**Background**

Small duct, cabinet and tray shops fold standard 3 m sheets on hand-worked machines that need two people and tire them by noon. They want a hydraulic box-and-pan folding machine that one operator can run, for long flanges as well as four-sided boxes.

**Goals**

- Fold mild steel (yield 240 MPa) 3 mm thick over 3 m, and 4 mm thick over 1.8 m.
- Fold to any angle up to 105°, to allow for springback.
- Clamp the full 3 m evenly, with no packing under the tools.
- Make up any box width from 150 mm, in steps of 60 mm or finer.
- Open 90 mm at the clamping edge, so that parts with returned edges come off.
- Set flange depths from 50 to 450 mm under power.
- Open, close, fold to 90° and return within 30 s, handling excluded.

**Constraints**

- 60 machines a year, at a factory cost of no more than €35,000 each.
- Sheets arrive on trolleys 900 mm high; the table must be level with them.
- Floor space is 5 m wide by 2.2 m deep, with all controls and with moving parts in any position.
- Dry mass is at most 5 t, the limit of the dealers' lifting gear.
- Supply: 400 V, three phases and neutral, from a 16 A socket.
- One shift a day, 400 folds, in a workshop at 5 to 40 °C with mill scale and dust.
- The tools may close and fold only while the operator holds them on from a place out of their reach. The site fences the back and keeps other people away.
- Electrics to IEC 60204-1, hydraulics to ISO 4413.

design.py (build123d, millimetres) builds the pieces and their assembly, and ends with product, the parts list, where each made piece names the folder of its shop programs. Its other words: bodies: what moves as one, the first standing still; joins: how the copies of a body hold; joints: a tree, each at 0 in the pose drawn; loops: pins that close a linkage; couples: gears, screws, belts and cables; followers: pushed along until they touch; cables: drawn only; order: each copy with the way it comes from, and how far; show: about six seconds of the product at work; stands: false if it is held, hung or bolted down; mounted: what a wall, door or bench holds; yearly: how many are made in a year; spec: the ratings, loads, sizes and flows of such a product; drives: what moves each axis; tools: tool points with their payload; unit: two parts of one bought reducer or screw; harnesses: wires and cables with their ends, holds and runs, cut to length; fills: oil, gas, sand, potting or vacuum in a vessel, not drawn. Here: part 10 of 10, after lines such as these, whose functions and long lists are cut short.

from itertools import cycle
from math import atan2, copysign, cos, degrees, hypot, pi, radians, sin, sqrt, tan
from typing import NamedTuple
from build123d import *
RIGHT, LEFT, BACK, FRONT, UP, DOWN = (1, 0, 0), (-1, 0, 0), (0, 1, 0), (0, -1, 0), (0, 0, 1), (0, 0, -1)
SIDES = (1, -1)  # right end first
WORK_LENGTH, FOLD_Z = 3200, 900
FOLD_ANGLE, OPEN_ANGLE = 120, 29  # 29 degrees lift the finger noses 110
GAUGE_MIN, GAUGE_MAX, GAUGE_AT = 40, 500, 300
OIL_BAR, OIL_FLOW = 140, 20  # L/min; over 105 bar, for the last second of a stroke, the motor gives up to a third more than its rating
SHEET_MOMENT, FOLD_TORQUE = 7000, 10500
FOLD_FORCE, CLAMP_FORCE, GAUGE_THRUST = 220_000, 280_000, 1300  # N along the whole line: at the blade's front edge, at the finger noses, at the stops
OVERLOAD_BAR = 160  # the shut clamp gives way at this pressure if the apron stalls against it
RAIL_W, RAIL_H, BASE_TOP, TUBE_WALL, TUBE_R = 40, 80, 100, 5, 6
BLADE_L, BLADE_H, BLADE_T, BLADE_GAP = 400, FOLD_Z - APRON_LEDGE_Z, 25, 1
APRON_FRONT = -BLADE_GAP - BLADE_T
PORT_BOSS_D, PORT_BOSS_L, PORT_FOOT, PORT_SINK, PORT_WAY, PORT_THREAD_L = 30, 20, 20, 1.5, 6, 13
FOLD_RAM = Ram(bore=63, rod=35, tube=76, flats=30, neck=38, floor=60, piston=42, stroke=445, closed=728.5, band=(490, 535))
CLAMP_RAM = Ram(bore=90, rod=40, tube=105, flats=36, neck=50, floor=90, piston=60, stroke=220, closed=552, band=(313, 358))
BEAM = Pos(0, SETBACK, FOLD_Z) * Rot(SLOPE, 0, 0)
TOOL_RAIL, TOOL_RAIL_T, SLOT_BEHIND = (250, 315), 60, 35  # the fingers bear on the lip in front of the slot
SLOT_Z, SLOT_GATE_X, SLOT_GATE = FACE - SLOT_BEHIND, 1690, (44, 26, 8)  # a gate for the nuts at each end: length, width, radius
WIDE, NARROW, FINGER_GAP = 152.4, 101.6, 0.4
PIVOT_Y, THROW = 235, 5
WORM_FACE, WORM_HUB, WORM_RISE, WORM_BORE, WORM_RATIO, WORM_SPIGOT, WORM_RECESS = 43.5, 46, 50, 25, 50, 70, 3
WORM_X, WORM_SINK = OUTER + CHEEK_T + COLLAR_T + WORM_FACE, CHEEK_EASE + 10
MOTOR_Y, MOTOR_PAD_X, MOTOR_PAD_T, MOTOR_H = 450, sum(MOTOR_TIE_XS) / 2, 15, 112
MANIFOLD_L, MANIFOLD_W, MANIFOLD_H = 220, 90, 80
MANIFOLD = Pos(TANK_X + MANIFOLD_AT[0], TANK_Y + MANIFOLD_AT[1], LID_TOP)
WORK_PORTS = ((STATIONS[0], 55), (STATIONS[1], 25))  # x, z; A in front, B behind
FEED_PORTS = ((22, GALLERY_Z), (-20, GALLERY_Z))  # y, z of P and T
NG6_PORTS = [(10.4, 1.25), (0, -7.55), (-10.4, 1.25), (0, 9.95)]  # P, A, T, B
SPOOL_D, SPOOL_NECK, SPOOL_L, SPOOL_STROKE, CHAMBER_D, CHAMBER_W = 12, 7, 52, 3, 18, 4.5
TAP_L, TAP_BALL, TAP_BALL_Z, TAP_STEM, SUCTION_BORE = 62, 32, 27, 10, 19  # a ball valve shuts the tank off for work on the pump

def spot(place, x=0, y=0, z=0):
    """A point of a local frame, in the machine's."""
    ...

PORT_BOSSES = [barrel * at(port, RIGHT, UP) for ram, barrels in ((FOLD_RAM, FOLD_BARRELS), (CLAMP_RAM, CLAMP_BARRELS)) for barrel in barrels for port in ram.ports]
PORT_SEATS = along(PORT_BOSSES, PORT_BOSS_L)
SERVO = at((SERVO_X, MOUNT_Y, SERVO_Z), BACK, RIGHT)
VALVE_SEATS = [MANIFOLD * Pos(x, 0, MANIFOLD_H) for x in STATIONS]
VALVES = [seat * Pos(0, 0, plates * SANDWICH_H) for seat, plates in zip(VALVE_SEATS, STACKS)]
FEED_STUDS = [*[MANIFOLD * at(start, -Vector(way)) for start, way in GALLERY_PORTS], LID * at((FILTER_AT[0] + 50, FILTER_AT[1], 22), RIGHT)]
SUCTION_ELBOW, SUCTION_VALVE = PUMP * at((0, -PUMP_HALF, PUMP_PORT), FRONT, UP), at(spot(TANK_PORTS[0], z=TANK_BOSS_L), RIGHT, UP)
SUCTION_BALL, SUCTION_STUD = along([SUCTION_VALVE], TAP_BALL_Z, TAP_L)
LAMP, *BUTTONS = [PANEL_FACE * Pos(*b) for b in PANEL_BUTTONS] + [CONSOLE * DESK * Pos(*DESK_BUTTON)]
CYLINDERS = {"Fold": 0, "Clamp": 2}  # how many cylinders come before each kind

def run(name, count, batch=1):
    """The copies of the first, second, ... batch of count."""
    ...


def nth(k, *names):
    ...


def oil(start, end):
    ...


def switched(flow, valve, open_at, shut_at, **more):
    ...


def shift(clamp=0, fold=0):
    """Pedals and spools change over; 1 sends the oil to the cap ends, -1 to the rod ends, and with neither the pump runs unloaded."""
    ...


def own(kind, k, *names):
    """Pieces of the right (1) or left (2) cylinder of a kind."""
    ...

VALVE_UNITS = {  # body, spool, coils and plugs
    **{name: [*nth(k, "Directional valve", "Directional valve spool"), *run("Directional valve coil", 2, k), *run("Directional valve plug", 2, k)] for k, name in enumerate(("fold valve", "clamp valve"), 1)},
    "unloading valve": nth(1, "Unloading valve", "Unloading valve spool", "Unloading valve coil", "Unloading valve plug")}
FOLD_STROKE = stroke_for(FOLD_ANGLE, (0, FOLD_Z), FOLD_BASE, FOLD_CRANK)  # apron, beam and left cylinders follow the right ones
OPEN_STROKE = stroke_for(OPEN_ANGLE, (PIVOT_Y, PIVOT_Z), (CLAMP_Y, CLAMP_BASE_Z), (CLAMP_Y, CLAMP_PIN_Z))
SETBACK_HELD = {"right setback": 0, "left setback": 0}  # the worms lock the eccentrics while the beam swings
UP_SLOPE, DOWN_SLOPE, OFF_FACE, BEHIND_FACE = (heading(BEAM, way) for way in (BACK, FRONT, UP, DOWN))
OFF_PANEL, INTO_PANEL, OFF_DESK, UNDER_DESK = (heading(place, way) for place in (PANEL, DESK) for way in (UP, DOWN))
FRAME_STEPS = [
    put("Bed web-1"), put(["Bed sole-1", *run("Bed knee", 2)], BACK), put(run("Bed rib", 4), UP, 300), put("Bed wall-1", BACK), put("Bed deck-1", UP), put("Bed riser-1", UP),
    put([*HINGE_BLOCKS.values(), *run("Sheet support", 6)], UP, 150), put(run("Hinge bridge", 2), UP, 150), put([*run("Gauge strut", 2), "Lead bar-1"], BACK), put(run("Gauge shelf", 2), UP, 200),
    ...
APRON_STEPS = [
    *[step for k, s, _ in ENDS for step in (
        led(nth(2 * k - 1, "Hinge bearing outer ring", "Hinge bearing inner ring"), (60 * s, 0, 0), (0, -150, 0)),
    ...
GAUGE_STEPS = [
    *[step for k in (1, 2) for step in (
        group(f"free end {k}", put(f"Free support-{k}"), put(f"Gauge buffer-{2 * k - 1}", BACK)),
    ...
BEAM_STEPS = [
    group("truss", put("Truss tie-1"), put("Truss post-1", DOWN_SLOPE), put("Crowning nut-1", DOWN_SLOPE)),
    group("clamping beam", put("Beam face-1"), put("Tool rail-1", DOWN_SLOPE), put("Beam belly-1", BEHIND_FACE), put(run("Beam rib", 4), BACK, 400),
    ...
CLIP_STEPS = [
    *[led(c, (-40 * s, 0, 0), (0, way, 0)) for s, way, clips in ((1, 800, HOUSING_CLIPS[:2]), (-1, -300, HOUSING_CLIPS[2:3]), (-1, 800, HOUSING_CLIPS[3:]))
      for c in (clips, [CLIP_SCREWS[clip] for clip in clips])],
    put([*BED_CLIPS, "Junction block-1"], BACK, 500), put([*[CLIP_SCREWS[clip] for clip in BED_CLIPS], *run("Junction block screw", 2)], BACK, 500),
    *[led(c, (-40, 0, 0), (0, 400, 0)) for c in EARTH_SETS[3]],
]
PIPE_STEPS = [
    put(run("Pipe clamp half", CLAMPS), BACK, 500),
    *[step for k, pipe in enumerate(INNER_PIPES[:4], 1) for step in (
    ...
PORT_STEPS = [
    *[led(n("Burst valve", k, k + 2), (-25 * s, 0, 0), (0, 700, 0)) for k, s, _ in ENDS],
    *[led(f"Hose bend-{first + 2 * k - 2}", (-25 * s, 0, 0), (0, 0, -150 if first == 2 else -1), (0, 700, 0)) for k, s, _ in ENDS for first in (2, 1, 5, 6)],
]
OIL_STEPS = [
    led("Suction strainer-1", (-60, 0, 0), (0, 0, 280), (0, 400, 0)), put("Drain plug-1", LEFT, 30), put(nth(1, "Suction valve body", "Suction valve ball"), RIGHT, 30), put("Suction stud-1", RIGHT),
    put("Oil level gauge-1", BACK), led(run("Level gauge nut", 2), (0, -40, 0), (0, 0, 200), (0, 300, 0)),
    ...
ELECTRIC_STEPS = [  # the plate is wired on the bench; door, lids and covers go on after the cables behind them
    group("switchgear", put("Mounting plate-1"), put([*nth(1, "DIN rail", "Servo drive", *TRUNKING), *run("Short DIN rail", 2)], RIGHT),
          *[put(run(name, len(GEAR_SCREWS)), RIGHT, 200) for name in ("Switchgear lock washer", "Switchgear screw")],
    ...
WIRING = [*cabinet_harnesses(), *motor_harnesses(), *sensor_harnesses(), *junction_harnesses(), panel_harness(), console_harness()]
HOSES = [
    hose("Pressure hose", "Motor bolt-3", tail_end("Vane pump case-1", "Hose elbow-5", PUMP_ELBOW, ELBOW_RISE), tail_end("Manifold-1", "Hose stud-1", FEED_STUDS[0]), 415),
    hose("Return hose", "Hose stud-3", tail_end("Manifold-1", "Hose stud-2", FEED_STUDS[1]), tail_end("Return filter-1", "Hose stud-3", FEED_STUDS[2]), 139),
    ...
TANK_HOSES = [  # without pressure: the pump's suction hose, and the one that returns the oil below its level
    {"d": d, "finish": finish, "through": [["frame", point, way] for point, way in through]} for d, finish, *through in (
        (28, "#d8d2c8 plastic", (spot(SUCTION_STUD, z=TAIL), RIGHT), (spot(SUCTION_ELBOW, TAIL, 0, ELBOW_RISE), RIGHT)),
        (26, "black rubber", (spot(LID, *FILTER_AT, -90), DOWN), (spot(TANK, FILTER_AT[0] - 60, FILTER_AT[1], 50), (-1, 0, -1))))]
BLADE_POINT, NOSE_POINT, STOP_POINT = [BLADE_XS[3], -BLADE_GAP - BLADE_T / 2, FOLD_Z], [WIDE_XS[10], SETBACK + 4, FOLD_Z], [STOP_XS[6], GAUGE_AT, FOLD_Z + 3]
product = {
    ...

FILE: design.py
    "drives": [  # the left cylinder of each pair drives as hard as the right, on the same oil line; they pull with less than they push, and their brake is a holding valve
        *[{"joint": f"right {kind.lower()} stroke", "by": own(kind, 1, "cylinder barrel", "piston"), "rated": ram.push, "peak": ram.push, "speed": ram.speed, "brake": True}
          for kind, ram in zip(CYLINDERS, (FOLD_RAM, CLAMP_RAM))],
        {"joint": "gauge", "by": nth(1, "Servo motor case", "Servo motor shaft"), "rated": GAUGE_THRUST, "peak": 3 * GAUGE_THRUST, "speed": 200, "brake": False},
        {"joint": "pump", "by": nth(1, "Pump motor case", "Pump motor shaft"), "rated": 26.5, "peak": 60, "speed": 8640, "brake": False},
        *[{"joint": name, "by": parts[:2], "rated": 70, "peak": 100, "speed": 75, "brake": False} for name, parts in VALVE_UNITS.items()],
    ],
    "tools": [
        {"on": "Apron blade-4", "at": BLADE_POINT, "payload_kg": 75},  # a flange of 3200 x 1000 x 3
        {"on": "Wide tip-11", "at": NOSE_POINT, "payload_kg": 0},
        {"on": "Gauge stop-7", "at": STOP_POINT, "payload_kg": 0},
    ],
    "stands": False,
    "mounted": [*run("Foot", 4), "Console floor-1"],
    "fills": [{"in": "Tank trough-1", "of": "mineral oil", "litres": 84}],
    "harnesses": WIRING + HOSES,
    "cables": TANK_HOSES,
    "order": FRAME_STEPS + CLIP_STEPS + APRON_STEPS + PIPE_STEPS + OIL_STEPS + GAUGE_STEPS + BEAM_STEPS + PORT_STEPS + ELECTRIC_STEPS,
    "show": [
        shift(clamp=-1), {"move": {"right clamp stroke": OPEN_STROKE, **SETBACK_HELD, "pump": 660}, "seconds": 1.1},
        shift(), {"move": {"gauge": -240, "pump": 1080}, "seconds": 0.7},
        shift(clamp=1), {"move": {"right clamp stroke": 0, **SETBACK_HELD, "pump": 1740}, "seconds": 1.1},
        shift(fold=1), {"move": {"right fold stroke": FOLD_STROKE, "pump": 2820}, "seconds": 1.8},
        shift(fold=-1), {"move": {"right fold stroke": 0, "gauge": 0, "pump": 3600}, "seconds": 1.3},
        shift(),
    ],
    "spec": {
        "grams": 4_200_000,
        "size": [4210, 1570, 1710],  # with guards and pedal console
        "volts": 400, "watts": 4900,  # the ratings of both motors and the control supply
        "work": [  # each cylinder takes half of the moment
            {"drive": "right fold stroke", "by": "fluid", "out": "fold", "travel": FOLD_ANGLE, "newtons": 1000 * SHEET_MOMENT / 2, "rated": FOLD_RAM.push},
            {"drive": "right clamp stroke", "by": "fluid", "out": "clamp", "travel": OPEN_ANGLE, "newtons": FOLD_FORCE * (PIVOT_Y - APRON_FRONT) / 2, "rated": CLAMP_RAM.push},
            {"drive": "gauge", "by": "motor", "out": "gauge", "travel": GAUGE_MAX - GAUGE_MIN, "newtons": 500, "rated": GAUGE_THRUST},
        ],
        "loads": [  # each tool takes its share of the line
            {"on": "Apron blade-4", "newtons": FOLD_FORCE * BLADE_L / WORK_LENGTH, "way": list(DOWN), "at": BLADE_POINT},
            {"on": "Wide tip-11", "newtons": round(CLAMP_FORCE * WIDE / WORK_LENGTH), "way": list(UP), "at": NOSE_POINT},
            {"on": "Gauge stop-7", "newtons": 500, "way": list(BACK), "at": STOP_POINT},
            {"joint": "fold", "newton_metres": FOLD_TORQUE},
            *[{"in": copy, "bar": OVERLOAD_BAR} for copy in nth(1, "Manifold", "Long pipe", "Short pipe", "Clamp cylinder barrel")],
            {"in": "Fold cylinder barrel-1", "bar": OIL_BAR},
        ],

        "flows": [  # out of the tank, from the pump to the valves and back, through them to their ports, and into both rooms of the cylinders
            switched(oil(spot(SUCTION_VALVE), spot(SUCTION_STUD)), "suction valve", 0, 90, bar=1, bore=SUCTION_BORE - 1),
            *[switched(oil(spot(valve, *NG6_PORTS[0], 4), spot(valve, *port, 4)), name, s * SPOOL_STROKE, 0) for name, valve in zip(VALVE_UNITS, VALVES[:2]) for s, port in zip(SIDES, NG6_PORTS[::-2])],
            switched(oil(*[spot(VALVES[2], *port, 4) for port in NG6_PORTS[::2]]), "unloading valve", 0, SPOOL_STROKE),
            *[oil(spot(MANIFOLD, s * (MANIFOLD_L / 2 - 20), *feed), spot(seat, *port, -3)) for s, feed, port in zip(SIDES, FEED_PORTS, NG6_PORTS[::2]) for seat in VALVE_SEATS[:2]],
            *[oil(spot(seat, *port, -3), spot(MANIFOLD, x, s * (MANIFOLD_W / 2 - 18), z)) for seat, (x, z) in zip(VALVE_SEATS, WORK_PORTS) for s, port in zip(SIDES, NG6_PORTS[::-2])],
            *[oil(spot(port, z=PORT_BOSS_L - PORT_THREAD_L - 2), spot(port, z=PORT_SINK + (ram.bore - ram.tube) / 2 - 2))
              for ram, first in ((FOLD_RAM, 0), (CLAMP_RAM, 4)) for port in PORT_BOSSES[first:first + 2]],
        ],
        "mates": [
            ["Tool rail-1", "T-slot 14", list(spot(BEAM, 0, TOOL_RAIL[0], SLOT_Z)), list(DOWN_SLOPE)],
            ["Manifold-1", "NG6 subplate", list(spot(VALVE_SEATS[0])), list(UP)],
            ["Manifold-1", "G3/8 port", list(spot(FEED_STUDS[0])), list(RIGHT)],
            ["Port boss-5", "G3/8 port", list(spot(PORT_SEATS[4])), list(LEFT)],
            ["Tank boss-1", "G3/4 port", list(spot(SUCTION_VALVE)), list(RIGHT)],
            ["Motor pad-1", "IEC 112M base", [MOTOR_PAD_X, MOTOR_Y, BASE_TOP + MOTOR_PAD_T], list(UP)],
            ["Servo mount-1", "servo 80 input", list(spot(SERVO)), list(FRONT)],
            ["Lock collar-1", "worm box 050 drive", [WORM_X - WORM_FACE, PIVOT_Y, FOLD_Z], list(RIGHT)],
            ["Eccentric shaft-1", "keyed shaft 25"],
            ["Gauge base-1", "rail bed 20"],
            ["Gauge saddle-1", "nut housing 20"],
            ["Gauge saddle-1", "square block 20 table"],
            ["Panel front-1", "22 hole", list(spot(BUTTONS[0])), list(OFF_PANEL)],
        ],
    },
}
